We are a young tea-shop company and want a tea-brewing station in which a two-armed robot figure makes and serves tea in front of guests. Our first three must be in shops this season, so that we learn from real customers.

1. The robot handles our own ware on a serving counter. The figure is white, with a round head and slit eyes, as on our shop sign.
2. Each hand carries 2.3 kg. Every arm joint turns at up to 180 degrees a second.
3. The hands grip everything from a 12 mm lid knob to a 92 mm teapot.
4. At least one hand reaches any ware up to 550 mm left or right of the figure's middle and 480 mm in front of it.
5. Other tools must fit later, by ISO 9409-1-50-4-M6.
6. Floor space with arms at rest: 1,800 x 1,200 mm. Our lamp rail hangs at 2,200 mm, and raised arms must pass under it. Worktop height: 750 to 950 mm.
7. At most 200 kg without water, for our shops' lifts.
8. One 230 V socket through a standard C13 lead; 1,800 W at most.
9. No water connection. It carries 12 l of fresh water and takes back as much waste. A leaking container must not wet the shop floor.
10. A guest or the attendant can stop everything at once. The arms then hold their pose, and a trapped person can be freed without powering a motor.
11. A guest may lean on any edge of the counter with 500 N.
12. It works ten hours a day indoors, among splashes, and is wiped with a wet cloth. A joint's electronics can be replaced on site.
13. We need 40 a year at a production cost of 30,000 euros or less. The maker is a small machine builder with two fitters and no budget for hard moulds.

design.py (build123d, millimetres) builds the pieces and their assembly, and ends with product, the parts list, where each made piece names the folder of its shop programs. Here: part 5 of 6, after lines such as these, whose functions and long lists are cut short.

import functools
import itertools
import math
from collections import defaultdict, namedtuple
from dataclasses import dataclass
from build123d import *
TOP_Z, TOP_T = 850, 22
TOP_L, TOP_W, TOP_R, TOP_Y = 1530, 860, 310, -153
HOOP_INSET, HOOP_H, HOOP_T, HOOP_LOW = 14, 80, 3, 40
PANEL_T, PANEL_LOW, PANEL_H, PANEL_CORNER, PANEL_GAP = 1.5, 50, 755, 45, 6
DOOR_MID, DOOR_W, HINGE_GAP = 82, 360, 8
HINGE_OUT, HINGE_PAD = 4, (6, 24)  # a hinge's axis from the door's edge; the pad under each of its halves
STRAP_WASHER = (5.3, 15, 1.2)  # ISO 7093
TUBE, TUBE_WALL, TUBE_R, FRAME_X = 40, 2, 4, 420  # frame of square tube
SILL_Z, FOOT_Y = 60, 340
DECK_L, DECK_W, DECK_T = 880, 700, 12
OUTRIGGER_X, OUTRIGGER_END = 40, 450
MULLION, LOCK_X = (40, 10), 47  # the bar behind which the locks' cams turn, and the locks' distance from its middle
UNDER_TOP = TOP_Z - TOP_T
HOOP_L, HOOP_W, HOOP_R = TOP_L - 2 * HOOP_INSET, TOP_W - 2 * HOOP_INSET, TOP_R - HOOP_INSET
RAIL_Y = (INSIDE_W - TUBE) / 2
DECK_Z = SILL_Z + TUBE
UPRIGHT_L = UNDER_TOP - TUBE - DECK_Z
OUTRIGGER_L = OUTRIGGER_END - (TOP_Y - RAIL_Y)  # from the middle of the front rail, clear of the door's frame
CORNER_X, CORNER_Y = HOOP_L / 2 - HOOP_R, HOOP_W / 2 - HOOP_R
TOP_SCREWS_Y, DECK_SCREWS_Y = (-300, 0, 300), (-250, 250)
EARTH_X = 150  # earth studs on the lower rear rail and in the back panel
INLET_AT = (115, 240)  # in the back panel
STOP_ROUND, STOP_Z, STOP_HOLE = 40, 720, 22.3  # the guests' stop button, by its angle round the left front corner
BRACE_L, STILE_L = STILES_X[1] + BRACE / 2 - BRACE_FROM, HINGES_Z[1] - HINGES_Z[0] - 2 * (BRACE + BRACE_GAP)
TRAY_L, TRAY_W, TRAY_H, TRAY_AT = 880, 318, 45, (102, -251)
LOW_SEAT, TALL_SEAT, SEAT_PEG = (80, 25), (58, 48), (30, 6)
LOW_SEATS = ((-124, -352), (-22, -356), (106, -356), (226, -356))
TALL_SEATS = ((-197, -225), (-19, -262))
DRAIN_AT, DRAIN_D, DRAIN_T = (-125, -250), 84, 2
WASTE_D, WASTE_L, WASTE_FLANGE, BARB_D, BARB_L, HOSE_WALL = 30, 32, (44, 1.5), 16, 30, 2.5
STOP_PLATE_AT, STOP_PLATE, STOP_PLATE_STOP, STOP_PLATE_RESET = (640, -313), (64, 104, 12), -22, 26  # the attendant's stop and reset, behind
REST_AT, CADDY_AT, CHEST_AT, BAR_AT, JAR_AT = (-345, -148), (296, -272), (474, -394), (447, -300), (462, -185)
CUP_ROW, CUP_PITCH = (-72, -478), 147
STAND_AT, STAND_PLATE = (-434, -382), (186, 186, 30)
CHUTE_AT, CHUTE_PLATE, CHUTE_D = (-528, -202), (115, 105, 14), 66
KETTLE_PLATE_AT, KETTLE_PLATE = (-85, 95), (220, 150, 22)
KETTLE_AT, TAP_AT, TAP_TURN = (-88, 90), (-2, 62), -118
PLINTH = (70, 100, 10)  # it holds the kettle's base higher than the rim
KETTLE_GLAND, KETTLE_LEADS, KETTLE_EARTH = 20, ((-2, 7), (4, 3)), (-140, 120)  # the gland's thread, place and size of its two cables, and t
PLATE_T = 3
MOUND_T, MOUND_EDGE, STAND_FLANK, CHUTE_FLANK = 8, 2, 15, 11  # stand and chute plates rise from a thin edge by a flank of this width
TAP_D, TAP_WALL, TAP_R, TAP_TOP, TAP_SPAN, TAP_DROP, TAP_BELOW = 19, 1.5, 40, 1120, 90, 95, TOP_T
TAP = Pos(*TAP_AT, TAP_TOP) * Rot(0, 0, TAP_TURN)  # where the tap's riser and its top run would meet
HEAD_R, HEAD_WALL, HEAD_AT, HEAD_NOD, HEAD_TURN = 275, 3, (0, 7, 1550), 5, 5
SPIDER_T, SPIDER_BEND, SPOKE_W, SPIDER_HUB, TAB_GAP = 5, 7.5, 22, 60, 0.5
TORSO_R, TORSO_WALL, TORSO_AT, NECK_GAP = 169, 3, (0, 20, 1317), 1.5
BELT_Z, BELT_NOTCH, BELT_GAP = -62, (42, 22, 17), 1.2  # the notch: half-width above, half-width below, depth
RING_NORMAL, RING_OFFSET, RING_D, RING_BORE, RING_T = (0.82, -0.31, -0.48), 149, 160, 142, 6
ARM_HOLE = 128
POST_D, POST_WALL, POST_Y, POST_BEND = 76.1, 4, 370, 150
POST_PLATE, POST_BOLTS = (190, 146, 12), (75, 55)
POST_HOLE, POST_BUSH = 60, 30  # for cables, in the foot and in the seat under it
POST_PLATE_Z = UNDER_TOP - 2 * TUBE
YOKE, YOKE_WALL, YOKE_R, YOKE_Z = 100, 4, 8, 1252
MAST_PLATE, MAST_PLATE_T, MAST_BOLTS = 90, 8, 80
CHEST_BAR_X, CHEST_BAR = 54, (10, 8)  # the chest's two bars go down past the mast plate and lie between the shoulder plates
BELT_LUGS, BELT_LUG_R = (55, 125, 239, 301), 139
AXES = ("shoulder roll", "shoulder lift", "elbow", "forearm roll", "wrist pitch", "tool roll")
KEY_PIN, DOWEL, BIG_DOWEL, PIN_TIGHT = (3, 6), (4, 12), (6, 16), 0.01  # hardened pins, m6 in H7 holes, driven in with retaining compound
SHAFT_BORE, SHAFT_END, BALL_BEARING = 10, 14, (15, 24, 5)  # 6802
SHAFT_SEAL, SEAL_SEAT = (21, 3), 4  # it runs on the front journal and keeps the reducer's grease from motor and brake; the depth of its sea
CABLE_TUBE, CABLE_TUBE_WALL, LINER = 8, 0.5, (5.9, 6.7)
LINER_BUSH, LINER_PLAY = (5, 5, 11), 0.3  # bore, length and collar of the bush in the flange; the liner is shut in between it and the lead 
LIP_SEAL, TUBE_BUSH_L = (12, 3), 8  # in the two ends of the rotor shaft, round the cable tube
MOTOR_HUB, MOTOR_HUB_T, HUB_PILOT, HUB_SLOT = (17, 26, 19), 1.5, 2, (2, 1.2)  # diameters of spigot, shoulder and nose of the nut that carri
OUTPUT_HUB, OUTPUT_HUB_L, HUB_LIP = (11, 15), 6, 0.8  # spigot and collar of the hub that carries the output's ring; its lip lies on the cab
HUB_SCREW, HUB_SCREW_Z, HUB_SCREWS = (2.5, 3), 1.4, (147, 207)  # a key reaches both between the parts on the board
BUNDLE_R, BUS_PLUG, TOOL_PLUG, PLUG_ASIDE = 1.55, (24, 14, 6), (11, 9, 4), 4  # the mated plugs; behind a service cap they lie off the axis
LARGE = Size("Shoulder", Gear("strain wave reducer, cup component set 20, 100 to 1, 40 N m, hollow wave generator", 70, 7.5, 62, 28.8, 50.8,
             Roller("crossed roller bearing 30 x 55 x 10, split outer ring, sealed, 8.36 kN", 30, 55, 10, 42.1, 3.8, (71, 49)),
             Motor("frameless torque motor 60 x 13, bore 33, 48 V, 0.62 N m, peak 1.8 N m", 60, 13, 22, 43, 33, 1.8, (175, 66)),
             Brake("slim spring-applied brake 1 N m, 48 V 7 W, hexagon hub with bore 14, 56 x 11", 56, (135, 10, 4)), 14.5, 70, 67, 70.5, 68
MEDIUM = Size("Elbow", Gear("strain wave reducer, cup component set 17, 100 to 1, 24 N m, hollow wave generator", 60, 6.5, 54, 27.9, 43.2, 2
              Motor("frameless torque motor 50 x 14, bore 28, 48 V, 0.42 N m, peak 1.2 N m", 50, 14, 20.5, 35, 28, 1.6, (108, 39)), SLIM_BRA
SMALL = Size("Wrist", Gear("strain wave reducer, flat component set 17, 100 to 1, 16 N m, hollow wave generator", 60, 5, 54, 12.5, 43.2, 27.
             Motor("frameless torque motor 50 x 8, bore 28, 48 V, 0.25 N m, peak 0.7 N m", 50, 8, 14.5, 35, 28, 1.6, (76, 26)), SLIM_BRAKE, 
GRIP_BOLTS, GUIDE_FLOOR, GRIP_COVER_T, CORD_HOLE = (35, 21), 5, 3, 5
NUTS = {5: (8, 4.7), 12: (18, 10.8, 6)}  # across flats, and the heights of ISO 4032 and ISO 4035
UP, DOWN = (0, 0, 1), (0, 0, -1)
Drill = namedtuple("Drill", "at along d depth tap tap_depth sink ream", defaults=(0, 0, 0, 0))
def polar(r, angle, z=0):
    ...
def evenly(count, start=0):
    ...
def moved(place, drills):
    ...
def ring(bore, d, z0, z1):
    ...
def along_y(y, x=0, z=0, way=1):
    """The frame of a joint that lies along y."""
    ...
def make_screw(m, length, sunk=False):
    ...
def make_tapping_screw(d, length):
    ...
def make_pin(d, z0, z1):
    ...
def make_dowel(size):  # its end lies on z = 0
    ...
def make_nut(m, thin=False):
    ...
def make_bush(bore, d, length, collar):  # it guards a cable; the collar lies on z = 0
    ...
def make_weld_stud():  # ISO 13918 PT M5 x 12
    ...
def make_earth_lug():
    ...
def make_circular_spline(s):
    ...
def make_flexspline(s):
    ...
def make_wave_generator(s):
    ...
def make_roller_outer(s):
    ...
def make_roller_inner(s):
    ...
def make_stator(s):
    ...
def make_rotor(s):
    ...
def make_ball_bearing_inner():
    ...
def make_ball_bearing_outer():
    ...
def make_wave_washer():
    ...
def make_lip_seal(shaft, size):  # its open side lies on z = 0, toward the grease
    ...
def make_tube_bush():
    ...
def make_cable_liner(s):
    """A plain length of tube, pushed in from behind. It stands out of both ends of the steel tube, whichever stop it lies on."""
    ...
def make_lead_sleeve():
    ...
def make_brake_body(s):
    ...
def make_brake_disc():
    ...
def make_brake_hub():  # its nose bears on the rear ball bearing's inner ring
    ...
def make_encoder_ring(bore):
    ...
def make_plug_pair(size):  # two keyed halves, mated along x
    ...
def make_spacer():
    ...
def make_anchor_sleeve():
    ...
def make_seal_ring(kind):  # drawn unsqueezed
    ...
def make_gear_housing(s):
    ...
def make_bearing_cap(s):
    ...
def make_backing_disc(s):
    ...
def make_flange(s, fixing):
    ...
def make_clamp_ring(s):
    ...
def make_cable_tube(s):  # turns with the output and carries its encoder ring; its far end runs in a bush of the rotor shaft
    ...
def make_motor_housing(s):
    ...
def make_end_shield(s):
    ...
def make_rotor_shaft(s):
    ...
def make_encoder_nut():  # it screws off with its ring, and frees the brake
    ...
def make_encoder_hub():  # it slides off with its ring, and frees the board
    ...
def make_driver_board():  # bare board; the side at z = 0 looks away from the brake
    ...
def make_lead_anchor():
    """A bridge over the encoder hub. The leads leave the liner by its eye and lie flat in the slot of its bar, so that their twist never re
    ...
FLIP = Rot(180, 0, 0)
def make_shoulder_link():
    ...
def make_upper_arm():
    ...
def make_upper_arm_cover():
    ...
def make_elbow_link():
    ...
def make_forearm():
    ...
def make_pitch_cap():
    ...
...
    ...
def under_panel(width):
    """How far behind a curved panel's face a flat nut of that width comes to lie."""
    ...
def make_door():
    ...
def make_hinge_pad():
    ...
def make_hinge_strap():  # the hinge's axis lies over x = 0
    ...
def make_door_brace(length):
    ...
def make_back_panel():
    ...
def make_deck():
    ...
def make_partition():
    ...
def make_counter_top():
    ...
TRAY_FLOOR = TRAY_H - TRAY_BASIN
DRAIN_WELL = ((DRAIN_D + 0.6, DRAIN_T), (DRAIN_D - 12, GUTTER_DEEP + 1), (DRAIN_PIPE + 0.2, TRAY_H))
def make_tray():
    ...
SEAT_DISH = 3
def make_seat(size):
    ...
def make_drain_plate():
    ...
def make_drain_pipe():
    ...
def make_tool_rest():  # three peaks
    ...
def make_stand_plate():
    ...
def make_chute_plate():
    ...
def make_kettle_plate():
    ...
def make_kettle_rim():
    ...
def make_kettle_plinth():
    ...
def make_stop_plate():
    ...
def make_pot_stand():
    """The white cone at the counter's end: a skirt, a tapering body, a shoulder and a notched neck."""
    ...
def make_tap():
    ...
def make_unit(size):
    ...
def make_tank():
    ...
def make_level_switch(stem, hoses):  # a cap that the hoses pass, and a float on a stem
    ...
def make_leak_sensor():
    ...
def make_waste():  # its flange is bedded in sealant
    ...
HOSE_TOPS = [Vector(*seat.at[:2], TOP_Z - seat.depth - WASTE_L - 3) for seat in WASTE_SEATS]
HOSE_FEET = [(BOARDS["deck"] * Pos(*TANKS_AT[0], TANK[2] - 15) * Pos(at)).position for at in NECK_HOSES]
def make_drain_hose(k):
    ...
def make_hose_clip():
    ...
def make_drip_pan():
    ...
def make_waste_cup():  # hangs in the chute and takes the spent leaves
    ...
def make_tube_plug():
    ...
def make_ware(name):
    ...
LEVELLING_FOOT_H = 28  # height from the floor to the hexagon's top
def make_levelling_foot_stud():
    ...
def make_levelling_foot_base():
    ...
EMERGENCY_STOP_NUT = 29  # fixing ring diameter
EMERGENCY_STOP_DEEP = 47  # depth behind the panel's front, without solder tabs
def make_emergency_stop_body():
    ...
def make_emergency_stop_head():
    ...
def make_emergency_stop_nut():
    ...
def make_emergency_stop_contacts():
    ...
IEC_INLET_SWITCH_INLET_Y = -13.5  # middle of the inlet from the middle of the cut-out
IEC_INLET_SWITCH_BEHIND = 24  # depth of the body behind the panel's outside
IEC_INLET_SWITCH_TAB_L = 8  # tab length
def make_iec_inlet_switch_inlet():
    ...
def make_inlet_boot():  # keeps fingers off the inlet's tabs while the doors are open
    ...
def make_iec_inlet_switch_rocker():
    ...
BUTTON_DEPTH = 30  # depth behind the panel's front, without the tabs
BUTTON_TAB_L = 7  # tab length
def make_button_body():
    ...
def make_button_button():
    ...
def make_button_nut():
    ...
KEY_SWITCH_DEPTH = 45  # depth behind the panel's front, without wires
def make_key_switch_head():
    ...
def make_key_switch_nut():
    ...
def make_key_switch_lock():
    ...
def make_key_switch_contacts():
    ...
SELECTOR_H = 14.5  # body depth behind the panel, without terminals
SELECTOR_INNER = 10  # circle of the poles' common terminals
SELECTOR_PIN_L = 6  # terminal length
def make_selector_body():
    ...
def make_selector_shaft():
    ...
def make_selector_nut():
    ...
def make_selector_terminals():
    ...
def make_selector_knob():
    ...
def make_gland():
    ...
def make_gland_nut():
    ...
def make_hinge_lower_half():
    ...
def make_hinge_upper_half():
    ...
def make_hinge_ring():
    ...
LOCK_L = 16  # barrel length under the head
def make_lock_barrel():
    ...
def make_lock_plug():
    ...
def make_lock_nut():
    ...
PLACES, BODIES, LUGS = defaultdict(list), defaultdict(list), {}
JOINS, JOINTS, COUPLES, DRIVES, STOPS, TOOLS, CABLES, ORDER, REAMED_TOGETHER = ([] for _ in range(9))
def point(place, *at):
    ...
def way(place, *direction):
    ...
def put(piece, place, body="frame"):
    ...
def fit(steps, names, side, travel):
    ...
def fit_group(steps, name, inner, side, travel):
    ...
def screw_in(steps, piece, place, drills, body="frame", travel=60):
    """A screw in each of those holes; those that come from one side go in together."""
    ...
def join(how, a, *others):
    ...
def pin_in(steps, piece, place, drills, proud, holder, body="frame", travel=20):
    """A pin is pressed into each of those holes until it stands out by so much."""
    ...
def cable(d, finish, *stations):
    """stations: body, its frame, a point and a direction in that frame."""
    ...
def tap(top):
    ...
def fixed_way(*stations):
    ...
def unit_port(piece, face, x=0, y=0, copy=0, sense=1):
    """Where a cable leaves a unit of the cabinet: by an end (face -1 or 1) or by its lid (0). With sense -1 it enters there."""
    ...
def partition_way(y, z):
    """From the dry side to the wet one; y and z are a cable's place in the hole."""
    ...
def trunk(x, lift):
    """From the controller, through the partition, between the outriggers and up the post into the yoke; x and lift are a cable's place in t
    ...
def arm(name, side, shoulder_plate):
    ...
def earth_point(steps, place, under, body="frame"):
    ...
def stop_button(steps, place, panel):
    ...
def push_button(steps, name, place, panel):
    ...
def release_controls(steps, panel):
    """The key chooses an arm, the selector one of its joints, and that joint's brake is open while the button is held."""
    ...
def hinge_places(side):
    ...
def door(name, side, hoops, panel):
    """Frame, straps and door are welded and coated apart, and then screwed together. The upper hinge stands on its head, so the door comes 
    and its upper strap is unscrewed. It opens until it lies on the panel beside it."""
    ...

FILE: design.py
def counter():
    middle, across, upright, steps = Pos(0, TOP_Y, 0), Rot(0, 0, 90), Rot(0, -90, 0), []
    sills = [put("Sill", middle * Pos(s * FRAME_X, 0, SILL_Z + TUBE / 2) * across) for s in (-1, 1)]
    steps.append({"put": sills})
    for s, sill in zip((-1, 1), sills):
        join("weld", sill, *fit(steps, [put("Foot nut", middle * Pos(s * FRAME_X, y, SILL_Z - NUTS[12][1])) for y in (-FOOT_Y, FOOT_Y)], DOWN, 20))
    low = fit(steps, [put("Rail", middle * Pos(0, s * RAIL_Y, SILL_Z + TUBE / 2)) for s in (-1, 1)], UP, 60)
    posts = fit(steps, [put("Upright", middle * Pos(x * FRAME_X, y * RAIL_Y, DECK_Z + UPRIGHT_L / 2) * upright) for x in (-1, 1) for y in (-1, 1)], UP, 60)
    high = fit(steps, [put("Rail", middle * Pos(0, s * RAIL_Y, UNDER_TOP - 1.5 * TUBE)) for s in (-1, 1)], UP, 60)
    bearers = fit(steps, [put("Bearer", middle * Pos(s * FRAME_X, 0, UNDER_TOP - TUBE / 2) * across) for s in (-1, 1)], UP, 60)
    riggers = [put("Outrigger", Pos(s * OUTRIGGER_X, OUTRIGGER_END - OUTRIGGER_L / 2, POST_PLATE_Z - TUBE / 2) * across) for s in (-1, 1)]
    inner = [{"put": [post_seat := put("Post seat", Pos(0, POST_Y, POST_PLATE_Z))]}]
    fit(inner, riggers, DOWN, 50)
    fit_group(steps, "post seat", inner, (0, 1, 0), 1100)  # welded and machined aside
    sides = (middle * Pos(-CORNER_X, -CORNER_Y), middle * Pos(CORNER_X, -CORNER_Y) * Rot(0, 180, 0))
    hoops = [[fit(steps, put("Hoop", Pos(0, 0, z) * side), (s, 0, 0), 500) for s, side in zip((-1, 1), sides)] for z in (HOOP_LOW + HOOP_H / 2, UNDER_TOP - HOOP_H / 2)]
    join("weld", fit(steps, put("Mullion", Pos(DOOR_MID, TOP_Y - HOOP_W / 2 - PANEL_T + LOCK_L + 0.2 - MULLION[1] / 2, DECK_Z)), (0, 1, 0), 60), low[0], high[0])
    for k in (0, 1):
        join("weld", sills[k], *low, *posts[2 * k:2 * k + 2], hoops[0][k])
        join("weld", bearers[k], *posts[2 * k:2 * k + 2], hoops[1][k])
        join("weld", high[k], posts[k], posts[k + 2], *riggers)
        join("weld", *hoops[k])
    join("weld", post_seat, *riggers)
    for k, side in enumerate((-1, 1)):
        for hinge, hoop in zip(hinge_places(side), (hoops[0][k], hoops[1][k])):
            pad = fit(steps, put("Hinge pad", hinge * Pos(0, -HINGE_PAD[1] / 2, -PANEL_T)), (0, -1, 0), 15)
            join("weld", pad, hoop, fit(steps, put("Hinge pin half", hinge), (0, -1, 0), 15))
    earth_point(steps, middle * Pos(EARTH_X, RAIL_Y, DECK_Z), low[1])
    ORDER.extend(steps)
    for foot in [middle * Pos(x * FRAME_X, y * FOOT_Y, LEVELLING_FOOT_H) for x in (-1, 1) for y in (-1, 1)]:
        steps = [{"put": [stud := put("Levelling foot stud", foot), put("Levelling foot base", foot)]}]
        fit(steps, put("Foot lock nut", foot * Pos(0, 0, SILL_Z - sum(NUTS[12][1:]) - LEVELLING_FOOT_H)), UP, 45)
        fit_group(ORDER, stud, steps, DOWN, 40)
    for s, rigger in zip((-1, 1), riggers):
        join("press", rigger, fit(ORDER, put("Tube plug", along_y(OUTRIGGER_END, s * OUTRIGGER_X, POST_PLATE_Z - TUBE / 2)), (0, 1, 0), 20))
    join("press", post_seat, fit(ORDER, put("Post bush", Pos(0, POST_Y, POST_PLATE_Z) * FLIP), DOWN, 60))
    pin_in(ORDER, "Dowel 6x16", Pos(0, POST_Y, POST_PLATE_Z), POST_DOWELS, BIG_DOWEL[1] / 2, post_seat)
    for k, (name, side) in enumerate((("left", -1), ("right", 1))):
        door(name, side, (hoops[0][k], hoops[1][k]), f"{name.title()} front panel-1")

    deck = middle * Pos(0, 0, DECK_Z)
    ORDER.append({"put": [board := put("Deck", deck)], "path": [[0, 0, 30], [1300, 0, 0]]})
    screw_in(ORDER, "Tapping screw 4.8x19", deck, DECK_HOLES[-4:], travel=100)
    join("glue", board, fit(ORDER, put("Partition", PARTITION), UP, 750))
    screw_in(ORDER, "Tapping screw 4.8x19", PARTITION, PARTITION_HOLES[-3:], travel=100)
    for name, place in BOARDS.items():
        travel = 750 if name == "deck" else 200
        fit(ORDER, [put(piece, place * Pos(at)) for piece, (on, places, _) in UNITS.items() if on == name for at in places], way(place, *UP), travel)
        screw_in(ORDER, "Tapping screw 3.5x9.5", place, [Drill((x, y, 1.5), DOWN, 0, 0) for x, y in UNIT_SCREWS[name]], travel=travel)
    ORDER.append({"put": [pan := put("Drip pan", BOARDS["deck"] * Pos(PAN_AT))], "path": [[0, 0, 30], [-900, 0, 0]]})
    join("rests", pan, board)
    join("rests", fit(ORDER, put("Leak sensor", BOARDS["deck"] * Pos(*LEAK_SENSOR_AT, PAN_T)), UP, 200), pan)
    for at, switch in zip(reversed(TANKS_AT), reversed(LEVEL_SWITCHES)):
        place = BOARDS["deck"] * Pos(*at, PAN_T)
        steps = [{"put": [tank := put("Water tank", place)]}]
        join("rests", fit(steps, put(switch, place * Pos(0, 0, TANK[2] + TANK_NECK[1])), UP, 340), tank)
        ORDER.extend([{"group": switch, "steps": steps}, {"put": ["@" + switch], "path": [[0, 0, PAN[2] + 10], [-900, 0, 0]]}])
        join("rests", tank, pan)
    hoses = [put(piece, Pos(foot)) for piece, foot in zip(("Drain hose", "Kettle hose"), HOSE_FEET)]
    for hose, end in zip(hoses, HOSE_TOPS):
        fit(ORDER, hose, UP, 420)
        join("clamp", hose, fit(ORDER, put("Hose clip", Pos(end) * Pos(0, 0, -BARB_L / 2)), UP, 60))

    top = fit(ORDER, put("Counter top", Pos(0, 0, UNDER_TOP)), UP, 30)
    for s in (-1, 1):
        screws = [put("Tapping screw 4.8x55", Pos(s * FRAME_X, TOP_Y + y, UNDER_TOP - TUBE) * FLIP) for y in TOP_SCREWS_Y]
        ORDER.append({"put": screws, "path": [[0, 0, -120], [s * 500, 0, 0]]})
    for hose, seat in zip(hoses, WASTE_SEATS):
        join("glue", top, waste := fit(ORDER, put("Waste", Pos(*seat.at[:2], TOP_Z - seat.depth)), UP, 80))
        join("press", hose, waste)
    level = Pos(0, 0, PANEL_Z)
    steps = [{"put": [left := put("Left front panel", level * sides[0])]}]
    stop_button(steps, level * sides[0] * GUEST_STOP, under_panel(EMERGENCY_STOP_NUT))
    fit_group(ORDER, "left front panel", steps, (-1, -1, 0), 400)
    join("glue", left, hoops[0][0], hoops[1][0])
    steps = [{"put": [right := put("Right front panel", level * sides[1])]}]
    earth_point(steps, level * sides[1] * RELEASE_EARTH, right)
    release_controls(steps, level * sides[1])
    fit_group(ORDER, "right front panel", steps, (1, -1, 0), 400)
    join("glue", right, hoops[0][1], hoops[1][1])
    for k, (place, side) in enumerate(((middle * Pos(-CORNER_X, CORNER_Y) * Rot(180, 0, 0), (-1, 1, 0)), (middle * Pos(CORNER_X, CORNER_Y) * Rot(0, 0, 180), (1, 1, 0)))):
        join("glue", fit(ORDER, put("Rear corner panel", level * place), side, 400), hoops[0][k], hoops[1][k])
    back = level * Pos(0, TOP_Y + HOOP_W / 2 + 0.1 + PANEL_T, 0) * Rot(90, 0, 0)
    steps = [{"put": [panel := put("Back panel", back)]}]
    earth_point(steps, Pos(EARTH_X, TOP_Y + HOOP_W / 2 + 0.1, INLET_AT[1]) * Rot(90, 0, 0), panel)
    fit_group(ORDER, "back panel", steps, (0, 1, 0), 260)
    join("glue", panel, *hoops[0], *hoops[1])
    outside = lambda x, z: Pos(x, TOP_Y + HOOP_W / 2 + 0.1 + PANEL_T, z) * Rot(-90, 0, 0)
    inlet = fit(ORDER, [put(f"Mains {part}", outside(*INLET_AT)) for part in ("inlet", "rocker")], (0, 1, 0), 40)[0]
    join("snap", inlet, panel)
    join("press", inlet, fit(ORDER, put("Inlet boot", outside(*INLET_AT)), (0, -1, 0), 25))
    return top


def tea_set(top):
    at = lambda p, z=0: Pos(p[0], p[1], TOP_Z + z)
    on = lambda how, piece, place, under, travel=40: (join(how, name := fit(ORDER, put(piece, place), UP, travel), under), name)[1]
    stand_plate, chute_plate = (on("glue", piece, at(p), top) for piece, p in (("Stand plate", STAND_AT), ("Chute plate", CHUTE_AT)))
    steps = [{"put": [kettle_plate := put("Kettle plate", at(KETTLE_PLATE_AT))]}]
    earth_point(steps, at(KETTLE_EARTH) * FLIP, kettle_plate)
    fit(steps, put("Kettle gland", at(KETTLE_AT) * Rot(0, 180, 0)), DOWN, 20)
    fit(steps, put("Gland nut", at(KETTLE_AT, PLATE_T) * FLIP), UP, 20)
    join("glue", kettle_plate, "Waste-2", *fit(steps, [put("Kettle rim", at(KETTLE_PLATE_AT, PLATE_T)), plinth := put("Kettle plinth", at(KETTLE_AT, PLATE_T))], UP, 20))
    fit_group(ORDER, "kettle plate", steps, UP, 40)
    steps = [{"put": [stop_plate := put("Stop plate", at(STOP_PLATE_AT))]}]
    stop_button(steps, at(STOP_PLATE_AT, PLATE_T) * Pos(0, STOP_PLATE_STOP), PLATE_T)
    push_button(steps, "reset", at(STOP_PLATE_AT, PLATE_T) * Pos(0, STOP_PLATE_RESET), PLATE_T)
    fit_group(ORDER, "stop plate", steps, UP, 60)
    join("glue", top, kettle_plate, stop_plate)
    on("glue", "Pot stand", at(STAND_AT, MOUND_T), stand_plate)
    on("rests", "Waste cup", at(CHUTE_AT, MOUND_T), chute_plate, 120)
    on("rests", "Kettle", at(KETTLE_AT, PLATE_T + PLINTH[2] + 24), on("glue", "Kettle base", at(KETTLE_AT, PLATE_T + PLINTH[2]), plinth))
    for h in TOP_DOWELS:
        on("glue", "Tray pin", at(h.at, -12), top)
    steps = [{"put": [tray := put("Tray", at(TRAY_AT))]}]
    join("glue", tray, fit(steps, put("Drain pipe", at(DRAIN_AT, TRAY_FLOOR - DRAIN_WELL[1][1])), DOWN, 40))
    fit_group(ORDER, "tray", steps, UP, 70)
    join("rests", tray, top)
    on("rests", "Drain plate", at(DRAIN_AT, TRAY_FLOOR - DRAIN_T), tray)
    low, tall = ([on("rests", piece, at(p, TRAY_FLOOR), tray) for p in places] for piece, places in (("Low seat", LOW_SEATS), ("Tall seat", TALL_SEATS)))
    for k, piece in enumerate(("Porcelain cup", "Teapot", "Porcelain cup", "Porcelain cup")):
        pot = on("rests", piece, at(LOW_SEATS[k], TRAY_FLOOR + LOW_SEAT[1] - SEAT_DISH), low[k])
        if piece == "Teapot":
            on("rests", "Teapot lid", at(LOW_SEATS[k], TRAY_FLOOR + LOW_SEAT[1] - SEAT_DISH + 68), pot)
    for k, piece in enumerate(("Glass", "Lidded bowl")):
        on("rests", piece, at(TALL_SEATS[k], TRAY_FLOOR + TALL_SEAT[1] - SEAT_DISH), tall[k], 150)
    for piece, place in (("Tool rest", at(REST_AT, TRAY_FLOOR) * Rot(0, 0, -20)), ("Tea caddy", at(CADDY_AT, TRAY_FLOOR)), ("Cup jar", at(JAR_AT, TRAY_FLOOR)), ("Tea chest", at(CHEST_AT, TRAY_FLOOR)), ("Cloth box", at(BAR_AT, TRAY_FLOOR))):
        on("rests", piece, place, tray)
    for k in range(4):
        on("rests", "Paper cup", at((CUP_ROW[0] + k * CUP_PITCH, CUP_ROW[1])), top)


def figure():
    foot, rear = Pos(0, POST_Y, POST_Z - POST_PLATE[2]), (0, 1, 0)
    steps = [{"put": [post := put("Post", Pos(0, POST_Y, POST_Z))]}]
    join("weld", post, fit(steps, put("Post foot", foot), DOWN, 20), yoke := fit(steps, put("Yoke", Pos(0, 0, YOKE_Z)), (0, -1, 0), 20))
    plates = [fit(steps, put("Shoulder plate", shoulder_plate_frame(s)), way(root_frame(s), *UP), 20) for s in (-1, 1)]
    join("weld", yoke, *plates)
    mast = fit(steps, put("Mast", Pos(0, HEAD_AT[1], YOKE_TOP) * Rot(0, 0, HEAD_TURN) * Rot(0, -90, 0)), UP, 20)
    join("weld", mast, yoke, fit(steps, put("Mast plate", HEAD * Pos(0, 0, -SPIDER_T / 2 - MAST_PLATE_T)), UP, 20))
    fit_group(ORDER, "post", steps, UP, 150)
    screw_in(ORDER, "Socket screw M12x25", foot, [Drill((x, y, POST_PLATE[2]), DOWN, 0, 0) for x, y in POST_CORNERS], travel=100)
    arms = [arm(*each) for each in zip(("right", "left"), (-1, 1), plates)]
    for first, _ in arms:
        ORDER.extend(first)
    fit(ORDER, put("Chest", TORSO), UP, 340)
    screw_in(ORDER, "Socket screw M4x12", Location(), [Drill((x, y, YOKE_TOP + CHEST_BAR[1]), DOWN, 0, 0) for x, y in CHEST_SCREWS])
    steps = [{"put": [belly := put("Belly", TORSO)]}]
    join("glue", belly, fit(steps, put("Belly camera", TORSO * Pos(0, 0, 2 - TORSO_R)), DOWN, 25))
    ORDER.extend([{"group": "belly", "steps": steps}, {"put": ["@belly"], "path": [[0, 0, -10], [0, -1, -70], [0, -450, 0]]}])
    screw_in(ORDER, "Tapping screw 3.5x13", TORSO, [Drill(polar(BELT_LUG_R, a, BELT_Z + 5), DOWN, 0, 0) for a in BELT_LUGS], travel=120)
    for (name, side), (_, rest) in zip((("Right", -1), ("Left", 1)), arms):
        root, seat = root_frame(side), TORSO * ring_frame(side)
        steps = [{"put": [fairing := put(f"{name} fairing", root)]}]
        for h in moved(root, fairing_holes(side)):
            out = -Vector(h.along)
            join("press", fairing, fit(steps, put("Insert", Location(Plane(Vector(h.at) - out * 5.3, z_dir=out))), way(Location(), *out), 20))  # the inserts are set hot
        opal = fit(steps, put("Light ring", seat), way(seat, *DOWN), 15)
        join("glue", opal, fairing, fit(steps, put("LED ring", seat), way(seat, *DOWN), 15))
        fit_group(ORDER, fairing, steps, way(root, *UP), 130)
        screw_in(ORDER, "Set screw M4x6", root, [h._replace(at=Vector(h.at) + Vector(h.along) * 6) for h in fairing_holes(side)], travel=20)
        ORDER.extend(rest)
        cable(3, "black rubber", *trunk(side * 4, -7), *fixed_way(((side * 5, TORSO_AT[1], YOKE_Z - YOKE / 2), DOWN), ((side * 40, TORSO_AT[1], YOKE_Z - YOKE / 2 - 22), (side, 0.6, 0)),
                                                                  ((side * 75, 78, YOKE_Z - YOKE / 2), (side * 0.6, 0.2, 1))),
              ("frame", seat, (0, ARM_HOLE / 2 + 8, -32), (0, -0.5, 1)), ("frame", seat, (0, ARM_HOLE / 2 - 5, -8), UP), ("frame", seat, (0, ARM_HOLE / 2 - 5, 0), UP), ("frame", seat, (0, RING_BORE / 2 - 3, RING_T / 2), (0, 1, 0)))
    steps, up = [{"put": [bowl := put("Head bowl", HEAD)]}], way(HEAD, *UP)
    join("glue", bowl, fit(steps, put("Visor", HEAD * Rot(90, 0, 0)), way(HEAD, 0, 1, 0.3), 60))
    inner = [{"put": [put("Head spider", HEAD)]}]
    camera = HEAD * Pos(0, -CAMERA_R, CAMERA_Z) * Rot(90, 0, 0)
    fit(inner, put("Face camera", camera), way(camera, *UP), 10)
    screw_in(inner, "Socket screw M3x8", camera, [Drill((0, z, 3), DOWN, 0, 0) for z in CAMERA_SCREWS])
    fit(inner, put("Speaker", speaker := HEAD * Pos(0, SPEAKER_Y, SPIDER_T / 2)), up, 10)
    screw_in(inner, "Socket screw M3x8", speaker, [Drill((0, y, 3), DOWN, 0, 0) for y in SPEAKER_SCREWS])
    fit_group(steps, "spider", inner, up, 120)
    screw_in(steps, "Shell screw M3x8", HEAD, shell_screws(BOWL_TABS, -1), travel=15)
    fit_group(ORDER, "head", steps, UP, 270)
    screw_in(ORDER, "Socket screw M6x12", HEAD, [Drill(polar(MAST_BOLTS / 2, a, SPIDER_T / 2), DOWN, 0, 0) for a in evenly(4, 45)])
    fit(ORDER, put("Head crown", HEAD), up, 60)
    screw_in(ORDER, "Shell screw M3x8", HEAD, shell_screws(CROWN_TABS, 1), travel=15)

def cabinet_cables():
    z, rear, left, right, front, back = DECK_Z + DECK_T, TOP_Y + HOOP_W / 2 + PANEL_T, (-1, 0, 0), (1, 0, 0), (0, -1, 0), (0, 1, 0)
    out_of, into = unit_port, functools.partial(unit_port, sense=-1)
    by = lambda at, to: fixed_way((at, to))[0]
    under = lambda piece, copy, depth, x=0: ("frame", PLACES[piece][copy], (x, 0, -depth), UP)

    cable(7, "grey rubber", by((INLET_AT[0], rear - IEC_INLET_SWITCH_BEHIND - IEC_INLET_SWITCH_TAB_L, INLET_AT[1] - IEC_INLET_SWITCH_INLET_Y - 2), front), by((92, -150, 480), (0, -1, 0.6)), into("Mains box", 1, y=-40))  # mains, with earth
    for k, (piece, copy) in enumerate((("Arm supply", 0), ("Arm supply", 1), ("Auxiliary supply", 0), ("Release supply", 0))):
        x = 390 + 9 * k
        cable(7, "grey rubber", out_of("Mains box", 0, 15 * k - 22, -40), by((x, -460, z + 150), DOWN), by((x, TOP_Y + UNITS[piece][1][copy][1] - 10, z + 25), back), into(piece, 1, y=25, copy=copy))
    cable(3, "green rubber", out_of("Mains box", 1, y=-25), by((100, 0, 400), (0, 1, -1)), by((EARTH_X + 50, TOP_Y + RAIL_Y - 10, z + 40), DOWN), LUGS["Rail-2"])  # earth to the frame
    cable(3, "green rubber", out_of("Mains box", 1, y=-18), by((105, 0, 410), (0, 1, -1)), by((EARTH_X + 50, rear - 45, INLET_AT[1]), back), LUGS["Back panel-1"])  # to the back panel
    cable(3, "green rubber", out_of("Mains box", 1, y=-11), by((160, -340, 560), (1, 0.3, -0.4)), by((660, -340, PANEL_Z - 60), right), LUGS["Right front panel-1"])  # to the brake release's panel
    for leaf, x, way_there in (("Door-1", DOOR_MID - DOOR_W, left), ("Door-2", DOOR_MID + DOOR_W - 60, right)):  # to the doors, with a loop at the hinges
        cable(3, "green rubber", out_of("Mains box", -1, y=8 * way_there[0]), by((92 + 4 * way_there[0], -535, 300), DOWN), by((x - 30 * way_there[0], -535, z + 25), way_there),
              by((x - 30 * way_there[0], -535, z + 70), (-way_there[0], 0, 0)), (*LUGS[leaf][:2], (36, 0, 16), (-1, 0, -0.8)), LUGS[leaf])
    cable(3, "green rubber", out_of("Mains box", 1, y=40), by((105, 80, 660), back), partition_way(-12, 18), by((KETTLE_EARTH[0] + 18, KETTLE_EARTH[1], 760), UP),
          by((KETTLE_EARTH[0] + 18, KETTLE_EARTH[1], TOP_Z - 12), UP), LUGS["Kettle plate-1"])  # and to the kettle plate
    for (y, d), finish, start in zip(KETTLE_LEADS, ("grey rubber", "blue rubber"), ((out_of("Mains box", 1, y=25), by((110, 70, 640), back)), (out_of("Controller", 0, -80, 10),))):  # the kettle's heater and sensor, with a drip loop
        cable(d, finish, *start, partition_way(y - 14, 4), by((-40, 105 + y, 600), left), by((KETTLE_AT[0], KETTLE_AT[1] + y, 700), UP), by((KETTLE_AT[0], KETTLE_AT[1] + y, TOP_Z + PLATE_T + PLINTH[2] + 8), UP))
    for k, (piece, copy) in enumerate((("Arm supply", 0), ("Arm supply", 1), ("Release supply", 0))):  # 48 V to the contactor
        cable(6, "red rubber", out_of(piece, -1, y=25, copy=copy), by((100, TOP_Y + UNITS[piece][1][copy][1] + 25, z + 70), UP), by((92, 10 * k - 310, 340), UP), into("Safety contactor", 1, y=8 * k - 22))
    cable(8, "red rubber", out_of("Safety contactor", 1, 25), by((140, -150, 330), (0, 1, -0.6)), into("Controller", 0, -70, -45))  # and on to the controller's two ports
    cable(5, "blue rubber", out_of("Auxiliary supply", -1, y=30), by((125, -60, z + 20), back), into("Controller", -1, y=-35))
    cable(4, "blue rubber", out_of("Auxiliary supply", -1, y=15), by((110, -130, z + 90), UP), into("Safety contactor", 1, y=8))  # 24 V to the contactor
    cable(4, "blue rubber", out_of("Safety contactor", 1, 25, 15), by((150, -150, 345), (0, 1, -0.6)), into("Controller", 0, -50, -45))  # and on through it to the controller's outputs
    cable(4, "blue rubber", out_of("Controller", 0, -30, -45), by((150, -200, 520), (0, -1, 0.8)), into("Mains box", 1, 25))  # the kettle's relay
    cable(5, "yellow rubber", out_of("Safety contactor", -1, y=15), by((92, -510, 600), UP), by((50, -535, 690), left), by((-330, -500, 690), left), by((-540, -420, STOP_Z), left), under("Stop button contacts", 0, EMERGENCY_STOP_DEEP))
    for k, (d, end) in enumerate(((5, under("Stop button contacts", 1, EMERGENCY_STOP_DEEP)), (4, under("Push button body", 1, BUTTON_DEPTH + BUTTON_TAB_L)))):
        cable(d, "yellow rubber", out_of("Safety contactor", 0, 12 * k + 5, 15), by((420, 8 * k - 340, 640), (1, 0, 0.6)), end)
    for k, end in enumerate((under("Key switch contacts", 0, KEY_SWITCH_DEPTH, 10), under("Push button body", 0, BUTTON_DEPTH + BUTTON_TAB_L))):  # the brake release's key and button
        cable(5, "orange rubber", out_of("Safety contactor", 0, 12 * k - 30, 15), by((450, -420, 520 - 40 * k), (1, 0, 0.4)), end)
    cable(5, "blue rubber", out_of("Controller", 0, 60, -45), by((480, -200, 500), (0.6, -0.6, 1)), under("Joint selector terminals", 0, SELECTOR_H + SELECTOR_PIN_L, SELECTOR_INNER / 2))  # and its joint selector
    cable(5, "orange rubber", out_of("Safety contactor", 1, 25, -15), by((130, -150, 312), (0, 1, -0.6)), into("Controller", 0, -85, -45))  # the two brake rails
    cable(5, "blue rubber", out_of("Controller", 0, -80, 25), partition_way(-12, -10), by((30, 95, 580), DOWN), into("Water pump", -1, y=18))  # the pump and its flow meter
    for k, (piece, at) in enumerate((("Full switch", (0, 19, 4)), ("Empty switch", (0, 19, 4)), ("Leak sensor", (0, 0, 12)))):
        cable(3, "blue rubber", out_of("Controller", 0, -80, 8 * k + 40), partition_way(6 * k - 2, -18), by((10 * k - 40, 110, 580), (-0.3, -0.5, -1)), ("frame", PLACES[piece][0], at, DOWN))
    fresh = PLACES["Water tank"][0]
    cable(8, "clear", ("frame", fresh, (0, 0, 10), UP), ("frame", fresh, (0, 0, TANK[2] + 50), UP), by((-45, -130, 560), back), into("Water pump", 0, 30))
    cable(8, "clear", out_of("Water pump", 0, -30), by((-35, 30, 560), (0, 1, 0.4)), by((*TAP_AT, 630), UP), by((*TAP_AT, TOP_Z - TAP_BELOW), UP),  # the hose runs through the tap to its mouth
          *[("frame", TAP, (x, 0, z), to) for x, z, to in ((0, -TAP_R, UP), (-TAP_R, 0, left), (TAP_R - TAP_SPAN - TAP_D, 0, left), (-TAP_SPAN - TAP_D, -TAP_R, DOWN), (-TAP_SPAN - TAP_D, -TAP_R - TAP_DROP, DOWN))])
    mast = lambda x: [*trunk(x, 7), *fixed_way(((x, HEAD_AT[1], YOKE_TOP - 8), UP), (point(HEAD, x, 0, 0), UP))]
    cable(3, "black rubber", *mast(-2), *fixed_way((point(HEAD, 0, -60, 28), front), (point(HEAD, 21, -190, 0), (0, -1, -1)), (point(HEAD, 20, -CAMERA_R - 1, CAMERA_Z), (0, -1, -0.5))))
    cable(3, "black rubber", *mast(2), *fixed_way((point(HEAD, 5, 40, 25), back), (point(HEAD, 10, SPEAKER_Y - 10, 8), (0, 1, -0.2))))
    cable(3, "black rubber", *trunk(0, -6), *fixed_way(((0, TORSO_AT[1], YOKE_Z - YOKE / 2), DOWN), (point(TORSO, 0, 0, 18 - TORSO_R), DOWN)))


def copies(piece, shape):
    return [place * shape for place in PLACES[piece]]


if __name__ == "__main__":
    counter_top = counter()
    tea_set(counter_top)
    figure()
    tap(counter_top)
    cabinet_cables()
    assembly = Compound(children=[
        *copies("Sill", make_sill()),  # Sill
        *copies("Rail", make_rail()),  # Rail
        *copies("Upright", make_upright()),  # Upright
        *copies("Bearer", make_bearer()),  # Bearer
        *copies("Outrigger", make_outrigger()),  # Outrigger
        *copies("Post seat", make_post_seat()),  # Post seat
        *copies("Hoop", make_hoop()),  # Hoop
        *copies("Mullion", make_mullion()),  # Mullion
        *copies("Post", make_post()),  # Post
        *copies("Post foot", make_post_foot()),  # Post foot
        *copies("Yoke", make_yoke()),  # Yoke
        *copies("Shoulder plate", make_shoulder_plate()),  # Shoulder plate
        *copies("Mast", make_mast()),  # Mast
        *copies("Mast plate", make_mast_plate()),  # Mast plate
        *copies("Foot nut", make_nut(12)),  # Foot nut
        *copies("Foot lock nut", make_nut(12, thin=True)),  # Foot lock nut
        *copies("Tube plug", make_tube_plug()),  # Tube plug
        *copies("Post bush", make_bush(POST_BUSH - 6, POST_BUSH, POST_PLATE[2], POST_BUSH + 6)),  # Post bush
        *copies("Earth stud", make_weld_stud()),  # Earth stud
        *copies("Earth lug", make_earth_lug()),  # Earth lug
        *copies("Earth lock washer", ring(5.1, 9.2, 0, 1.2)),  # Earth lock washer
        *copies("Earth nut", make_nut(5)),  # Earth nut
        *copies("Levelling foot stud", make_levelling_foot_stud()),  # Levelling foot stud
        *copies("Levelling foot base", make_levelling_foot_base()),  # Levelling foot base
        *copies("Left front panel", make_corner_panel("left")),  # Left front panel
        *copies("Right front panel", make_corner_panel("right")),  # Right front panel
        *copies("Rear corner panel", make_corner_panel("rear")),  # Rear corner panel
        *copies("Door", make_door()),  # Door
        *copies("Hinge pad", make_hinge_pad()),  # Hinge pad
        *copies("Hinge strap", make_hinge_strap()),  # Hinge strap
        *copies("Door rail", make_door_brace(BRACE_L)),  # Door rail
        *copies("Door stile", make_door_brace(STILE_L)),  # Door stile
        *copies("Door stud", make_weld_stud()),  # Door stud
        *copies("Door washer", ring(*STRAP_WASHER[:2], 0, STRAP_WASHER[2])),  # Door washer
        *copies("Door nut", make_nut(5)),  # Door nut
        *copies("Hinge pin half", make_hinge_lower_half()),  # Hinge pin half
        *copies("Hinge socket half", make_hinge_upper_half()),  # Hinge socket half
        *copies("Hinge ring", make_hinge_ring()),  # Hinge ring
        *copies("Lock barrel", make_lock_barrel()),  # Lock barrel
        *copies("Lock plug", make_lock_plug()),  # Lock plug
        *copies("Lock nut", make_lock_nut()),  # Lock nut
        *copies("Back panel", make_back_panel()),  # Back panel
        *copies("Deck", make_deck()),  # Deck
        *copies("Partition", make_partition()),  # Partition
        *copies("Counter top", make_counter_top()),  # Counter top
        *copies("Arm supply", make_unit(UNITS["Arm supply"][2])),  # Arm supply
        *copies("Auxiliary supply", make_unit(UNITS["Auxiliary supply"][2])),  # Auxiliary supply
        *copies("Release supply", make_unit(UNITS["Release supply"][2])),  # Release supply
        *copies("Controller", make_unit(UNITS["Controller"][2])),  # Controller
        *copies("Safety contactor", make_unit(UNITS["Safety contactor"][2])),  # Safety contactor
        *copies("Mains box", make_unit(UNITS["Mains box"][2])),  # Mains box
        *copies("Water pump", make_unit(UNITS["Water pump"][2])),  # Water pump
        *copies("Drip pan", make_drip_pan()),  # Drip pan
        *copies("Waste cup", make_waste_cup()),  # Waste cup
        *copies("Water tank", make_tank()),  # Water tank
        *copies("Full switch", make_level_switch(*LEVEL_SWITCHES["Full switch"])),  # Full switch
        *copies("Empty switch", make_level_switch(*LEVEL_SWITCHES["Empty switch"])),  # Empty switch
        *copies("Leak sensor", make_leak_sensor()),  # Leak sensor
        *copies("Waste", make_waste()),  # Waste
        *copies("Drain hose", make_drain_hose(0)),  # Drain hose
        *copies("Kettle hose", make_drain_hose(1)),  # Kettle hose
        *copies("Hose clip", make_hose_clip()),  # Hose clip
        *copies("Stop button body", make_emergency_stop_body()),  # Stop button body
        *copies("Stop button head", make_emergency_stop_head()),  # Stop button head
        *copies("Stop button nut", make_emergency_stop_nut()),  # Stop button nut
        *copies("Stop button contacts", make_emergency_stop_contacts()),  # Stop button contacts
        *copies("Push button body", make_button_body()),  # Push button body
        *copies("Push button cap", make_button_button()),  # Push button cap
        *copies("Push button nut", make_button_nut()),  # Push button nut
        *copies("Key switch head", make_key_switch_head()),  # Key switch head
        *copies("Key switch lock", make_key_switch_lock()),  # Key switch lock
        *copies("Key switch nut", make_key_switch_nut()),  # Key switch nut
        *copies("Key switch contacts", make_key_switch_contacts()),  # Key switch contacts
        *copies("Joint selector body", make_selector_body()),  # Joint selector body
        *copies("Joint selector shaft", make_selector_shaft()),  # Joint selector shaft
        *copies("Joint selector nut", make_selector_nut()),  # Joint selector nut
        *copies("Joint selector terminals", make_selector_terminals()),  # Joint selector terminals
        *copies("Selector knob", make_selector_knob()),  # Selector knob
        *copies("Kettle gland", make_gland()),  # Kettle gland
        *copies("Gland nut", make_gland_nut()),  # Gland nut
        *copies("Mains inlet", make_iec_inlet_switch_inlet()),  # Mains inlet
        *copies("Inlet boot", make_inlet_boot()),  # Inlet boot
        *copies("Mains rocker", make_iec_inlet_switch_rocker()),  # Mains rocker
        *copies("Stand plate", make_stand_plate()),  # Stand plate
        *copies("Chute plate", make_chute_plate()),  # Chute plate
        *copies("Kettle plate", make_kettle_plate()),  # Kettle plate
        *copies("Kettle rim", make_kettle_rim()),  # Kettle rim
        *copies("Kettle plinth", make_kettle_plinth()),  # Kettle plinth
        *copies("Stop plate", make_stop_plate()),  # Stop plate
        *copies("Drain plate", make_drain_plate()),  # Drain plate
        *copies("Drain pipe", make_drain_pipe()),  # Drain pipe
        *copies("Tap", make_tap()),  # Tap
        *copies("Pot stand", make_pot_stand()),  # Pot stand
        *copies("Tray", make_tray()),  # Tray
        *copies("Low seat", make_seat(LOW_SEAT)),  # Low seat
        *copies("Tall seat", make_seat(TALL_SEAT)),  # Tall seat
        *copies("Tool rest", make_tool_rest()),  # Tool rest
        *copies("Tray pin", make_pin(8, 0, 24)),  # Tray pin
        *copies("Paper cup", make_ware("Paper cup")),  # Paper cup
        *copies("Porcelain cup", make_ware("Porcelain cup")),  # Porcelain cup
        *copies("Glass", make_ware("Glass")),  # Glass
        *copies("Lidded bowl", make_ware("Lidded bowl")),  # Lidded bowl
        *copies("Kettle base", make_ware("Kettle base")),  # Kettle base
        *copies("Kettle", make_ware("Kettle")),  # Kettle
        *copies("Teapot", make_ware("Teapot")),  # Teapot
        *copies("Teapot lid", make_ware("Teapot lid")),  # Teapot lid
        *copies("Tea caddy", make_ware("Tea caddy")),  # Tea caddy
        *copies("Cup jar", make_ware("Cup jar")),  # Cup jar
        *copies("Tea chest", make_ware("Tea chest")),  # Tea chest
        *copies("Cloth box", make_ware("Cloth box")),  # Cloth box
        *copies("Head crown", make_head_crown()),  # Head crown
        *copies("Head bowl", make_head_bowl()),  # Head bowl
        *copies("Visor", make_visor()),  # Visor
        *copies("Head spider", make_head_spider()),  # Head spider
        *copies("Face camera", make_face_camera()),  # Face camera
        *copies("Speaker", make_speaker()),  # Speaker
        *copies("Chest", make_chest()),  # Chest
        *copies("Belly", make_belly()),  # Belly
        *copies("Belly camera", make_belly_camera()),  # Belly camera
        *copies("Right fairing", make_fairing(-1)),  # Right fairing
        *copies("Left fairing", make_fairing(1)),  # Left fairing
        *copies("Light ring", make_light_ring()),  # Light ring
        *copies("LED ring", make_led_ring()),  # LED ring
        *copies("Arm foot", make_arm_foot()),  # Arm foot
        *copies("Shoulder link", make_shoulder_link()),  # Shoulder link
        *copies("Upper arm", make_upper_arm()),  # Upper arm
        *copies("Elbow link", make_elbow_link()),  # Elbow link
        *copies("Forearm", make_forearm()),  # Forearm
        *copies("Wrist link", make_wrist_link()),  # Wrist link
        *copies("Upper arm cover", make_upper_arm_cover()),  # Upper arm cover
        *copies("Pitch cap", make_pitch_cap()),  # Pitch cap
        *copies("Service cap", make_service_cap()),  # Service cap
        *copies("Shoulder motor housing", make_motor_housing(LARGE)),  # Shoulder motor housing
        *copies("Shoulder rotor shaft", make_rotor_shaft(LARGE)),  # Shoulder rotor shaft
        *copies("Shoulder gear housing", make_gear_housing(LARGE)),  # Shoulder gear housing
        *copies("Shoulder clamp ring", make_clamp_ring(LARGE)),  # Shoulder clamp ring
        *copies("Shoulder cable tube", make_cable_tube(LARGE)),  # Shoulder cable tube
        *copies("Shoulder cable liner", make_cable_liner(LARGE)),  # Shoulder cable liner
        *copies("Shoulder circular spline", make_circular_spline(LARGE)),  # Shoulder circular spline
        *copies("Shoulder flexspline", make_flexspline(LARGE)),  # Shoulder flexspline
        *copies("Shoulder wave generator", make_wave_generator(LARGE)),  # Shoulder wave generator
        *copies("Shoulder stator", make_stator(LARGE)),  # Shoulder stator
        *copies("Shoulder rotor", make_rotor(LARGE)),  # Shoulder rotor
        *copies("Elbow motor housing", make_motor_housing(MEDIUM)),  # Elbow motor housing
        *copies("Elbow rotor shaft", make_rotor_shaft(MEDIUM)),  # Elbow rotor shaft
        *copies("Elbow gear housing", make_gear_housing(MEDIUM)),  # Elbow gear housing
        *copies("Elbow clamp ring", make_clamp_ring(MEDIUM)),  # Elbow clamp ring
        *copies("Elbow cable tube", make_cable_tube(MEDIUM)),  # Elbow cable tube
        *copies("Elbow cable liner", make_cable_liner(MEDIUM)),  # Elbow cable liner
        *copies("Elbow circular spline", make_circular_spline(MEDIUM)),  # Elbow circular spline
        *copies("Elbow flexspline", make_flexspline(MEDIUM)),  # Elbow flexspline
        *copies("Elbow wave generator", make_wave_generator(MEDIUM)),  # Elbow wave generator
        *copies("Elbow stator", make_stator(MEDIUM)),  # Elbow stator
        *copies("Elbow rotor", make_rotor(MEDIUM)),  # Elbow rotor
        *copies("Wrist motor housing", make_motor_housing(SMALL)),  # Wrist motor housing
        *copies("Wrist rotor shaft", make_rotor_shaft(SMALL)),  # Wrist rotor shaft
        *copies("Wrist gear housing", make_gear_housing(SMALL)),  # Wrist gear housing
        *copies("Wrist clamp ring", make_clamp_ring(SMALL)),  # Wrist clamp ring
        *copies("Wrist cable tube", make_cable_tube(SMALL)),  # Wrist cable tube
        *copies("Wrist cable liner", make_cable_liner(SMALL)),  # Wrist cable liner
        *copies("Wrist circular spline", make_circular_spline(SMALL)),  # Wrist circular spline
        *copies("Wrist flexspline", make_flexspline(SMALL)),  # Wrist flexspline
        *copies("Wrist wave generator", make_wave_generator(SMALL)),  # Wrist wave generator
        *copies("Wrist stator", make_stator(SMALL)),  # Wrist stator
        *copies("Wrist rotor", make_rotor(SMALL)),  # Wrist rotor
        *copies("Forearm gear housing", make_gear_housing(SMALL)),  # Forearm gear housing
        *copies("Shoulder end shield", make_end_shield(LARGE)),  # Shoulder end shield
        *copies("Shoulder bearing cap", make_bearing_cap(LARGE)),  # Shoulder bearing cap
        *copies("Shoulder backing disc", make_backing_disc(LARGE)),  # Shoulder backing disc
        *copies("Shoulder brake body", make_brake_body(LARGE)),  # Shoulder brake body
        *copies("Shoulder brake disc", make_brake_disc()),  # Shoulder brake disc
        *copies("Shoulder brake hub", make_brake_hub()),  # Shoulder brake hub
        *copies("Shoulder output bearing outer ring", make_roller_outer(LARGE)),  # Shoulder output bearing outer ring
        *copies("Shoulder output bearing inner ring", make_roller_inner(LARGE)),  # Shoulder output bearing inner ring
        *copies("Slim end shield", make_end_shield(SMALL)),  # Slim end shield
        *copies("Slim bearing cap", make_bearing_cap(SMALL)),  # Slim bearing cap
        *copies("Slim backing disc", make_backing_disc(SMALL)),  # Slim backing disc
        *copies("Slim brake body", make_brake_body(SMALL)),  # Slim brake body
        *copies("Slim brake disc", make_brake_disc()),  # Slim brake disc
        *copies("Slim brake hub", make_brake_hub()),  # Slim brake hub
        *copies("Slim output bearing outer ring", make_roller_outer(SMALL)),  # Slim output bearing outer ring
        *copies("Slim output bearing inner ring", make_roller_inner(SMALL)),  # Slim output bearing inner ring
        *copies("Shoulder flange", make_flange(LARGE, "side face")),  # Shoulder flange
        *copies("Elbow flange", make_flange(MEDIUM, "face")),  # Elbow flange
        *copies("Wrist flange", make_flange(SMALL, "side")),  # Wrist flange
        *copies("Tool flange", make_flange(SMALL, "tool")),  # Tool flange
        *copies("Rotor bearing inner ring", make_ball_bearing_inner()),  # Rotor bearing inner ring
        *copies("Rotor bearing outer ring", make_ball_bearing_outer()),  # Rotor bearing outer ring
        *copies("Wave washer", make_wave_washer()),  # Wave washer
        *copies("Lip seal", make_lip_seal(CABLE_TUBE, LIP_SEAL)),  # Lip seal
        *copies("Shaft seal", make_lip_seal(BALL_BEARING[0], SHAFT_SEAL)),  # Shaft seal
        *copies("Liner bush", make_bush(LINER_BUSH[0], CABLE_TUBE, *LINER_BUSH[1:])),  # Liner bush
        *copies("Tube bush", make_tube_bush()),  # Tube bush
        *copies("Lead sleeve", make_lead_sleeve()),  # Lead sleeve
        *copies("Cord sleeve", make_bush(3, CORD_HOLE, 4, 8)),  # Cord sleeve
        *copies("Motor encoder ring", make_encoder_ring(MOTOR_HUB[0])),  # Motor encoder ring
        *copies("Output encoder ring", make_encoder_ring(OUTPUT_HUB[0])),  # Output encoder ring
        *copies("Encoder nut", make_encoder_nut()),  # Encoder nut
        *copies("Encoder hub", make_encoder_hub()),  # Encoder hub
        *copies("Driver board", make_driver_board()),  # Driver board
        *copies("Lead anchor", make_lead_anchor()),  # Lead anchor
        *copies("Anchor sleeve", make_anchor_sleeve()),  # Anchor sleeve
        *copies("Bus plug", make_plug_pair(BUS_PLUG)),  # Bus plug
        *copies("Tool plug", make_plug_pair(TOOL_PLUG)),  # Tool plug
        *copies("Board spacer", make_spacer()),  # Board spacer
        *copies("Shoulder seal ring", make_seal_ring("Shoulder")),  # Shoulder seal ring
        *copies("Elbow seal ring", make_seal_ring("Elbow")),  # Elbow seal ring
        *copies("Wrist seal ring", make_seal_ring("Wrist")),  # Wrist seal ring
        *copies("Tool seal ring", make_seal_ring("Tool")),  # Tool seal ring
        *copies("Gripper adapter", make_gripper_adapter()),  # Gripper adapter
        *copies("Gripper body", make_gripper_body()),  # Gripper body
        *copies("Rack guide", make_rack_guide()),  # Rack guide
        *copies("Gripper cover", make_gripper_cover()),  # Gripper cover
        *copies("Pinion", make_pinion()),  # Pinion
        *copies("Rack", make_rack()),  # Rack
        *copies("First finger", make_finger(1)),  # First finger
        *copies("Second finger", make_finger(-1)),  # Second finger
        *copies("Finger heel", make_finger_heel()),  # Finger heel
        *copies("Finger pad", make_finger_pad()),  # Finger pad
        *copies("Gripper servo case", make_servo_case()),  # Gripper servo case
        *copies("Gripper servo shaft", make_servo_shaft()),  # Gripper servo shaft
        *copies("Tool dowel", make_pin(6.01, 0, 12)),  # Tool dowel
        *copies("Key pin", make_dowel(KEY_PIN)),  # Key pin
        *copies("Dowel 4x12", make_dowel(DOWEL)),  # Dowel 4x12
        *copies("Dowel 6x16", make_dowel(BIG_DOWEL)),  # Dowel 6x16
        *copies("Sunk screw M2.5x8", make_screw(2.5, 8, sunk=True)),  # Sunk screw M2.5x8
        *copies("Sunk screw M3x8", make_screw(3, 8, sunk=True)),  # Sunk screw M3x8
        *copies("Sunk screw M3x10", make_screw(3, 10, sunk=True)),  # Sunk screw M3x10
        *copies("Sunk screw M3x20", make_screw(3, 20, sunk=True)),  # Sunk screw M3x20
        *copies("Sunk screw M3x25", make_screw(3, 25, sunk=True)),  # Sunk screw M3x25
        *copies("Sunk screw M3x40", make_screw(3, 40, sunk=True)),  # Sunk screw M3x40
        *copies("Sunk screw M3x45", make_screw(3, 45, sunk=True)),  # Sunk screw M3x45
        *copies("Sunk screw M6x20", make_screw(6, 20, sunk=True)),  # Sunk screw M6x20
        *copies("Cap screw M2.5x8", make_screw(2.5, 8, sunk=True)),  # Cap screw M2.5x8
        *copies("Cover screw M3x20", make_screw(3, 20, sunk=True)),  # Cover screw M3x20
        *copies("Shell screw M3x8", make_screw(3, 8, sunk=True)),  # Shell screw M3x8
        *copies("Socket screw M2.5x6", make_screw(2.5, 6)),  # Socket screw M2.5x6
        *copies("Socket screw M2.5x20", make_screw(2.5, 20)),  # Socket screw M2.5x20
        *copies("Socket screw M2.5x30", make_screw(2.5, 30)),  # Socket screw M2.5x30
        *copies("Socket screw M3x8", make_screw(3, 8)),  # Socket screw M3x8
        *copies("Socket screw M3x20", make_screw(3, 20)),  # Socket screw M3x20
        *copies("Socket screw M3x25", make_screw(3, 25)),  # Socket screw M3x25
        *copies("Socket screw M3x30", make_screw(3, 30)),  # Socket screw M3x30
        *copies("Socket screw M4x12", make_screw(4, 12)),  # Socket screw M4x12
        *copies("Socket screw M4x16", make_screw(4, 16)),  # Socket screw M4x16
        *copies("Socket screw M6x12", make_screw(6, 12)),  # Socket screw M6x12
        *copies("Socket screw M6x16", make_screw(6, 16)),  # Socket screw M6x16
        *copies("Socket screw M12x25", make_screw(12, 25)),  # Socket screw M12x25
        *copies("Insert", ring(4, INSERT_D, -6, 0)),  # Insert
        *copies("Set screw M2.5x3", make_pin(HUB_SCREW[0], -HUB_SCREW[1], 0)),  # Set screw M2.5x3
        *copies("Set screw M4x6", make_pin(4, -6, 0)),  # Set screw M4x6
        *copies("Tapping screw 3.5x9.5", make_tapping_screw(3.5, 9.5)),  # Tapping screw 3.5x9.5
        *copies("Tapping screw 3.5x13", make_tapping_screw(3.5, 13)),  # Tapping screw 3.5x13
        *copies("Tapping screw 4.8x19", make_tapping_screw(4.8, 19)),  # Tapping screw 4.8x19
        *copies("Tapping screw 4.8x55", make_tapping_screw(4.8, 55)),  # Tapping screw 4.8x55
    ])

    SERVO = "brushless servo actuator 32 x 46 with gearbox, brake, encoder and RS-485 driver, 48 V 12 W, 1 N m, 60 rpm"
    HINGE, LOCK = "weld-on bullet hinge 10 x 50, 18 kg a pair", "cam lock 19 x 16, cam 35, 2 keys, keyed alike"
    BUTTON, GLAND = "panel push button 19 mm, momentary, flush, changeover, 5 A", "brass cable gland M20 x 1.5, its seal with holes for two cables, IP68"
    KEY_SWITCH, SELECTOR = "panel key switch 22 mm, 3 positions, maintained, 2 NO", "rotary switch, 6 positions, 2 poles, M10 bush, solder lugs"

    def unit(kind, part, material, finish):
        return {"bought": kind.name, "material": material, "finish": finish, "grams": kind.grams[part]}

    HOME, RIGHT_CLEAR, LEFT_CLEAR = (0, 0, 0, 0, 0, 0), (-33, -76, -23, -40, -81, 70), (-3, 4, -1, -7, 1, -33)
    NEAR_GLASS, OVER_GLASS = (113, -61, -13, -33, -77, 27), (119, -37, -24, -49, -81, 18)
    OFF_SEAT, AT_GLASS = (104, -34, -28, -47, -77, 4), (91, -27, -37, -42, -77, -9)
    OVER_POT, POURING = (130, 0, -22, -77, -46, 15), (115, -29, 23, -132, -19, 7)  # the glass leans by 45 and by 100 degrees, with its lip over the pot's mouth
    OVER_LID, AT_LID, LID_ASIDE = (6, 60, -33, -16, -19, -60), (15, 60, -36, -15, -23, -51), (-4, 55, -59, -21, 9, -43)
    OPEN, HOLDING = (110, 0), (70, -58)  # the pinions of the right and the left gripper

    def move(seconds, right, left, grip):
        angles = {f"{name} {axis}": a for name, values in (("right", right), ("left", left)) for axis, a in zip(AXES, values)}
        return {"move": {**angles, "right grip": grip[0], "left grip": grip[1]}, "seconds": seconds}

    product = {
        "name": "Two-armed tea-brewing robot",
        "yearly": 40,
        "pieces": {
            "Sill": {"folder": "sill", "material": "mild steel S235", "finish": "black paint"},
            "Rail": {"folder": "rail", "material": "mild steel S235", "finish": "black paint"},
            "Upright": {"folder": "upright", "material": "mild steel S235", "finish": "black paint"},
            "Bearer": {"folder": "bearer", "material": "mild steel S235", "finish": "black paint"},
            "Outrigger": {"folder": "outrigger", "material": "mild steel S235", "finish": "black paint"},
            "Post seat": {"folder": "post_seat", "material": "mild steel S235", "finish": "black paint"},
            "Hoop": {"folder": "hoop", "material": "mild steel S235", "finish": "black paint"},
            "Mullion": {"folder": "mullion", "material": "mild steel S235", "finish": "black paint"},
            "Post": {"folder": "post", "material": "mild steel S235", "finish": "black paint"},
            "Post foot": {"folder": "post_foot", "material": "mild steel S235", "finish": "black paint"},
            "Yoke": {"folder": "yoke", "material": "mild steel S235", "finish": "black paint"},
            "Shoulder plate": {"folder": "shoulder_plate", "material": "mild steel S235", "finish": "black paint"},
            "Mast": {"folder": "mast", "material": "mild steel S235", "finish": "black paint"},
            "Mast plate": {"folder": "mast_plate", "material": "mild steel S235", "finish": "black paint"},
            "Foot nut": {"bought": "ISO4032 M12"},
            "Foot lock nut": {"bought": "ISO4035 M12"},
            "Tube plug": {"bought": "tube end plug or cap, plug for tube 40 x 40 x 1-2.5", "material": "polyethylene", "finish": "black plastic", "grams": 9},
            "Post bush": {"bought": "rubber cable bush with collar, bore 24, for a 30 mm hole", "material": "rubber", "finish": "black rubber", "grams": 5},
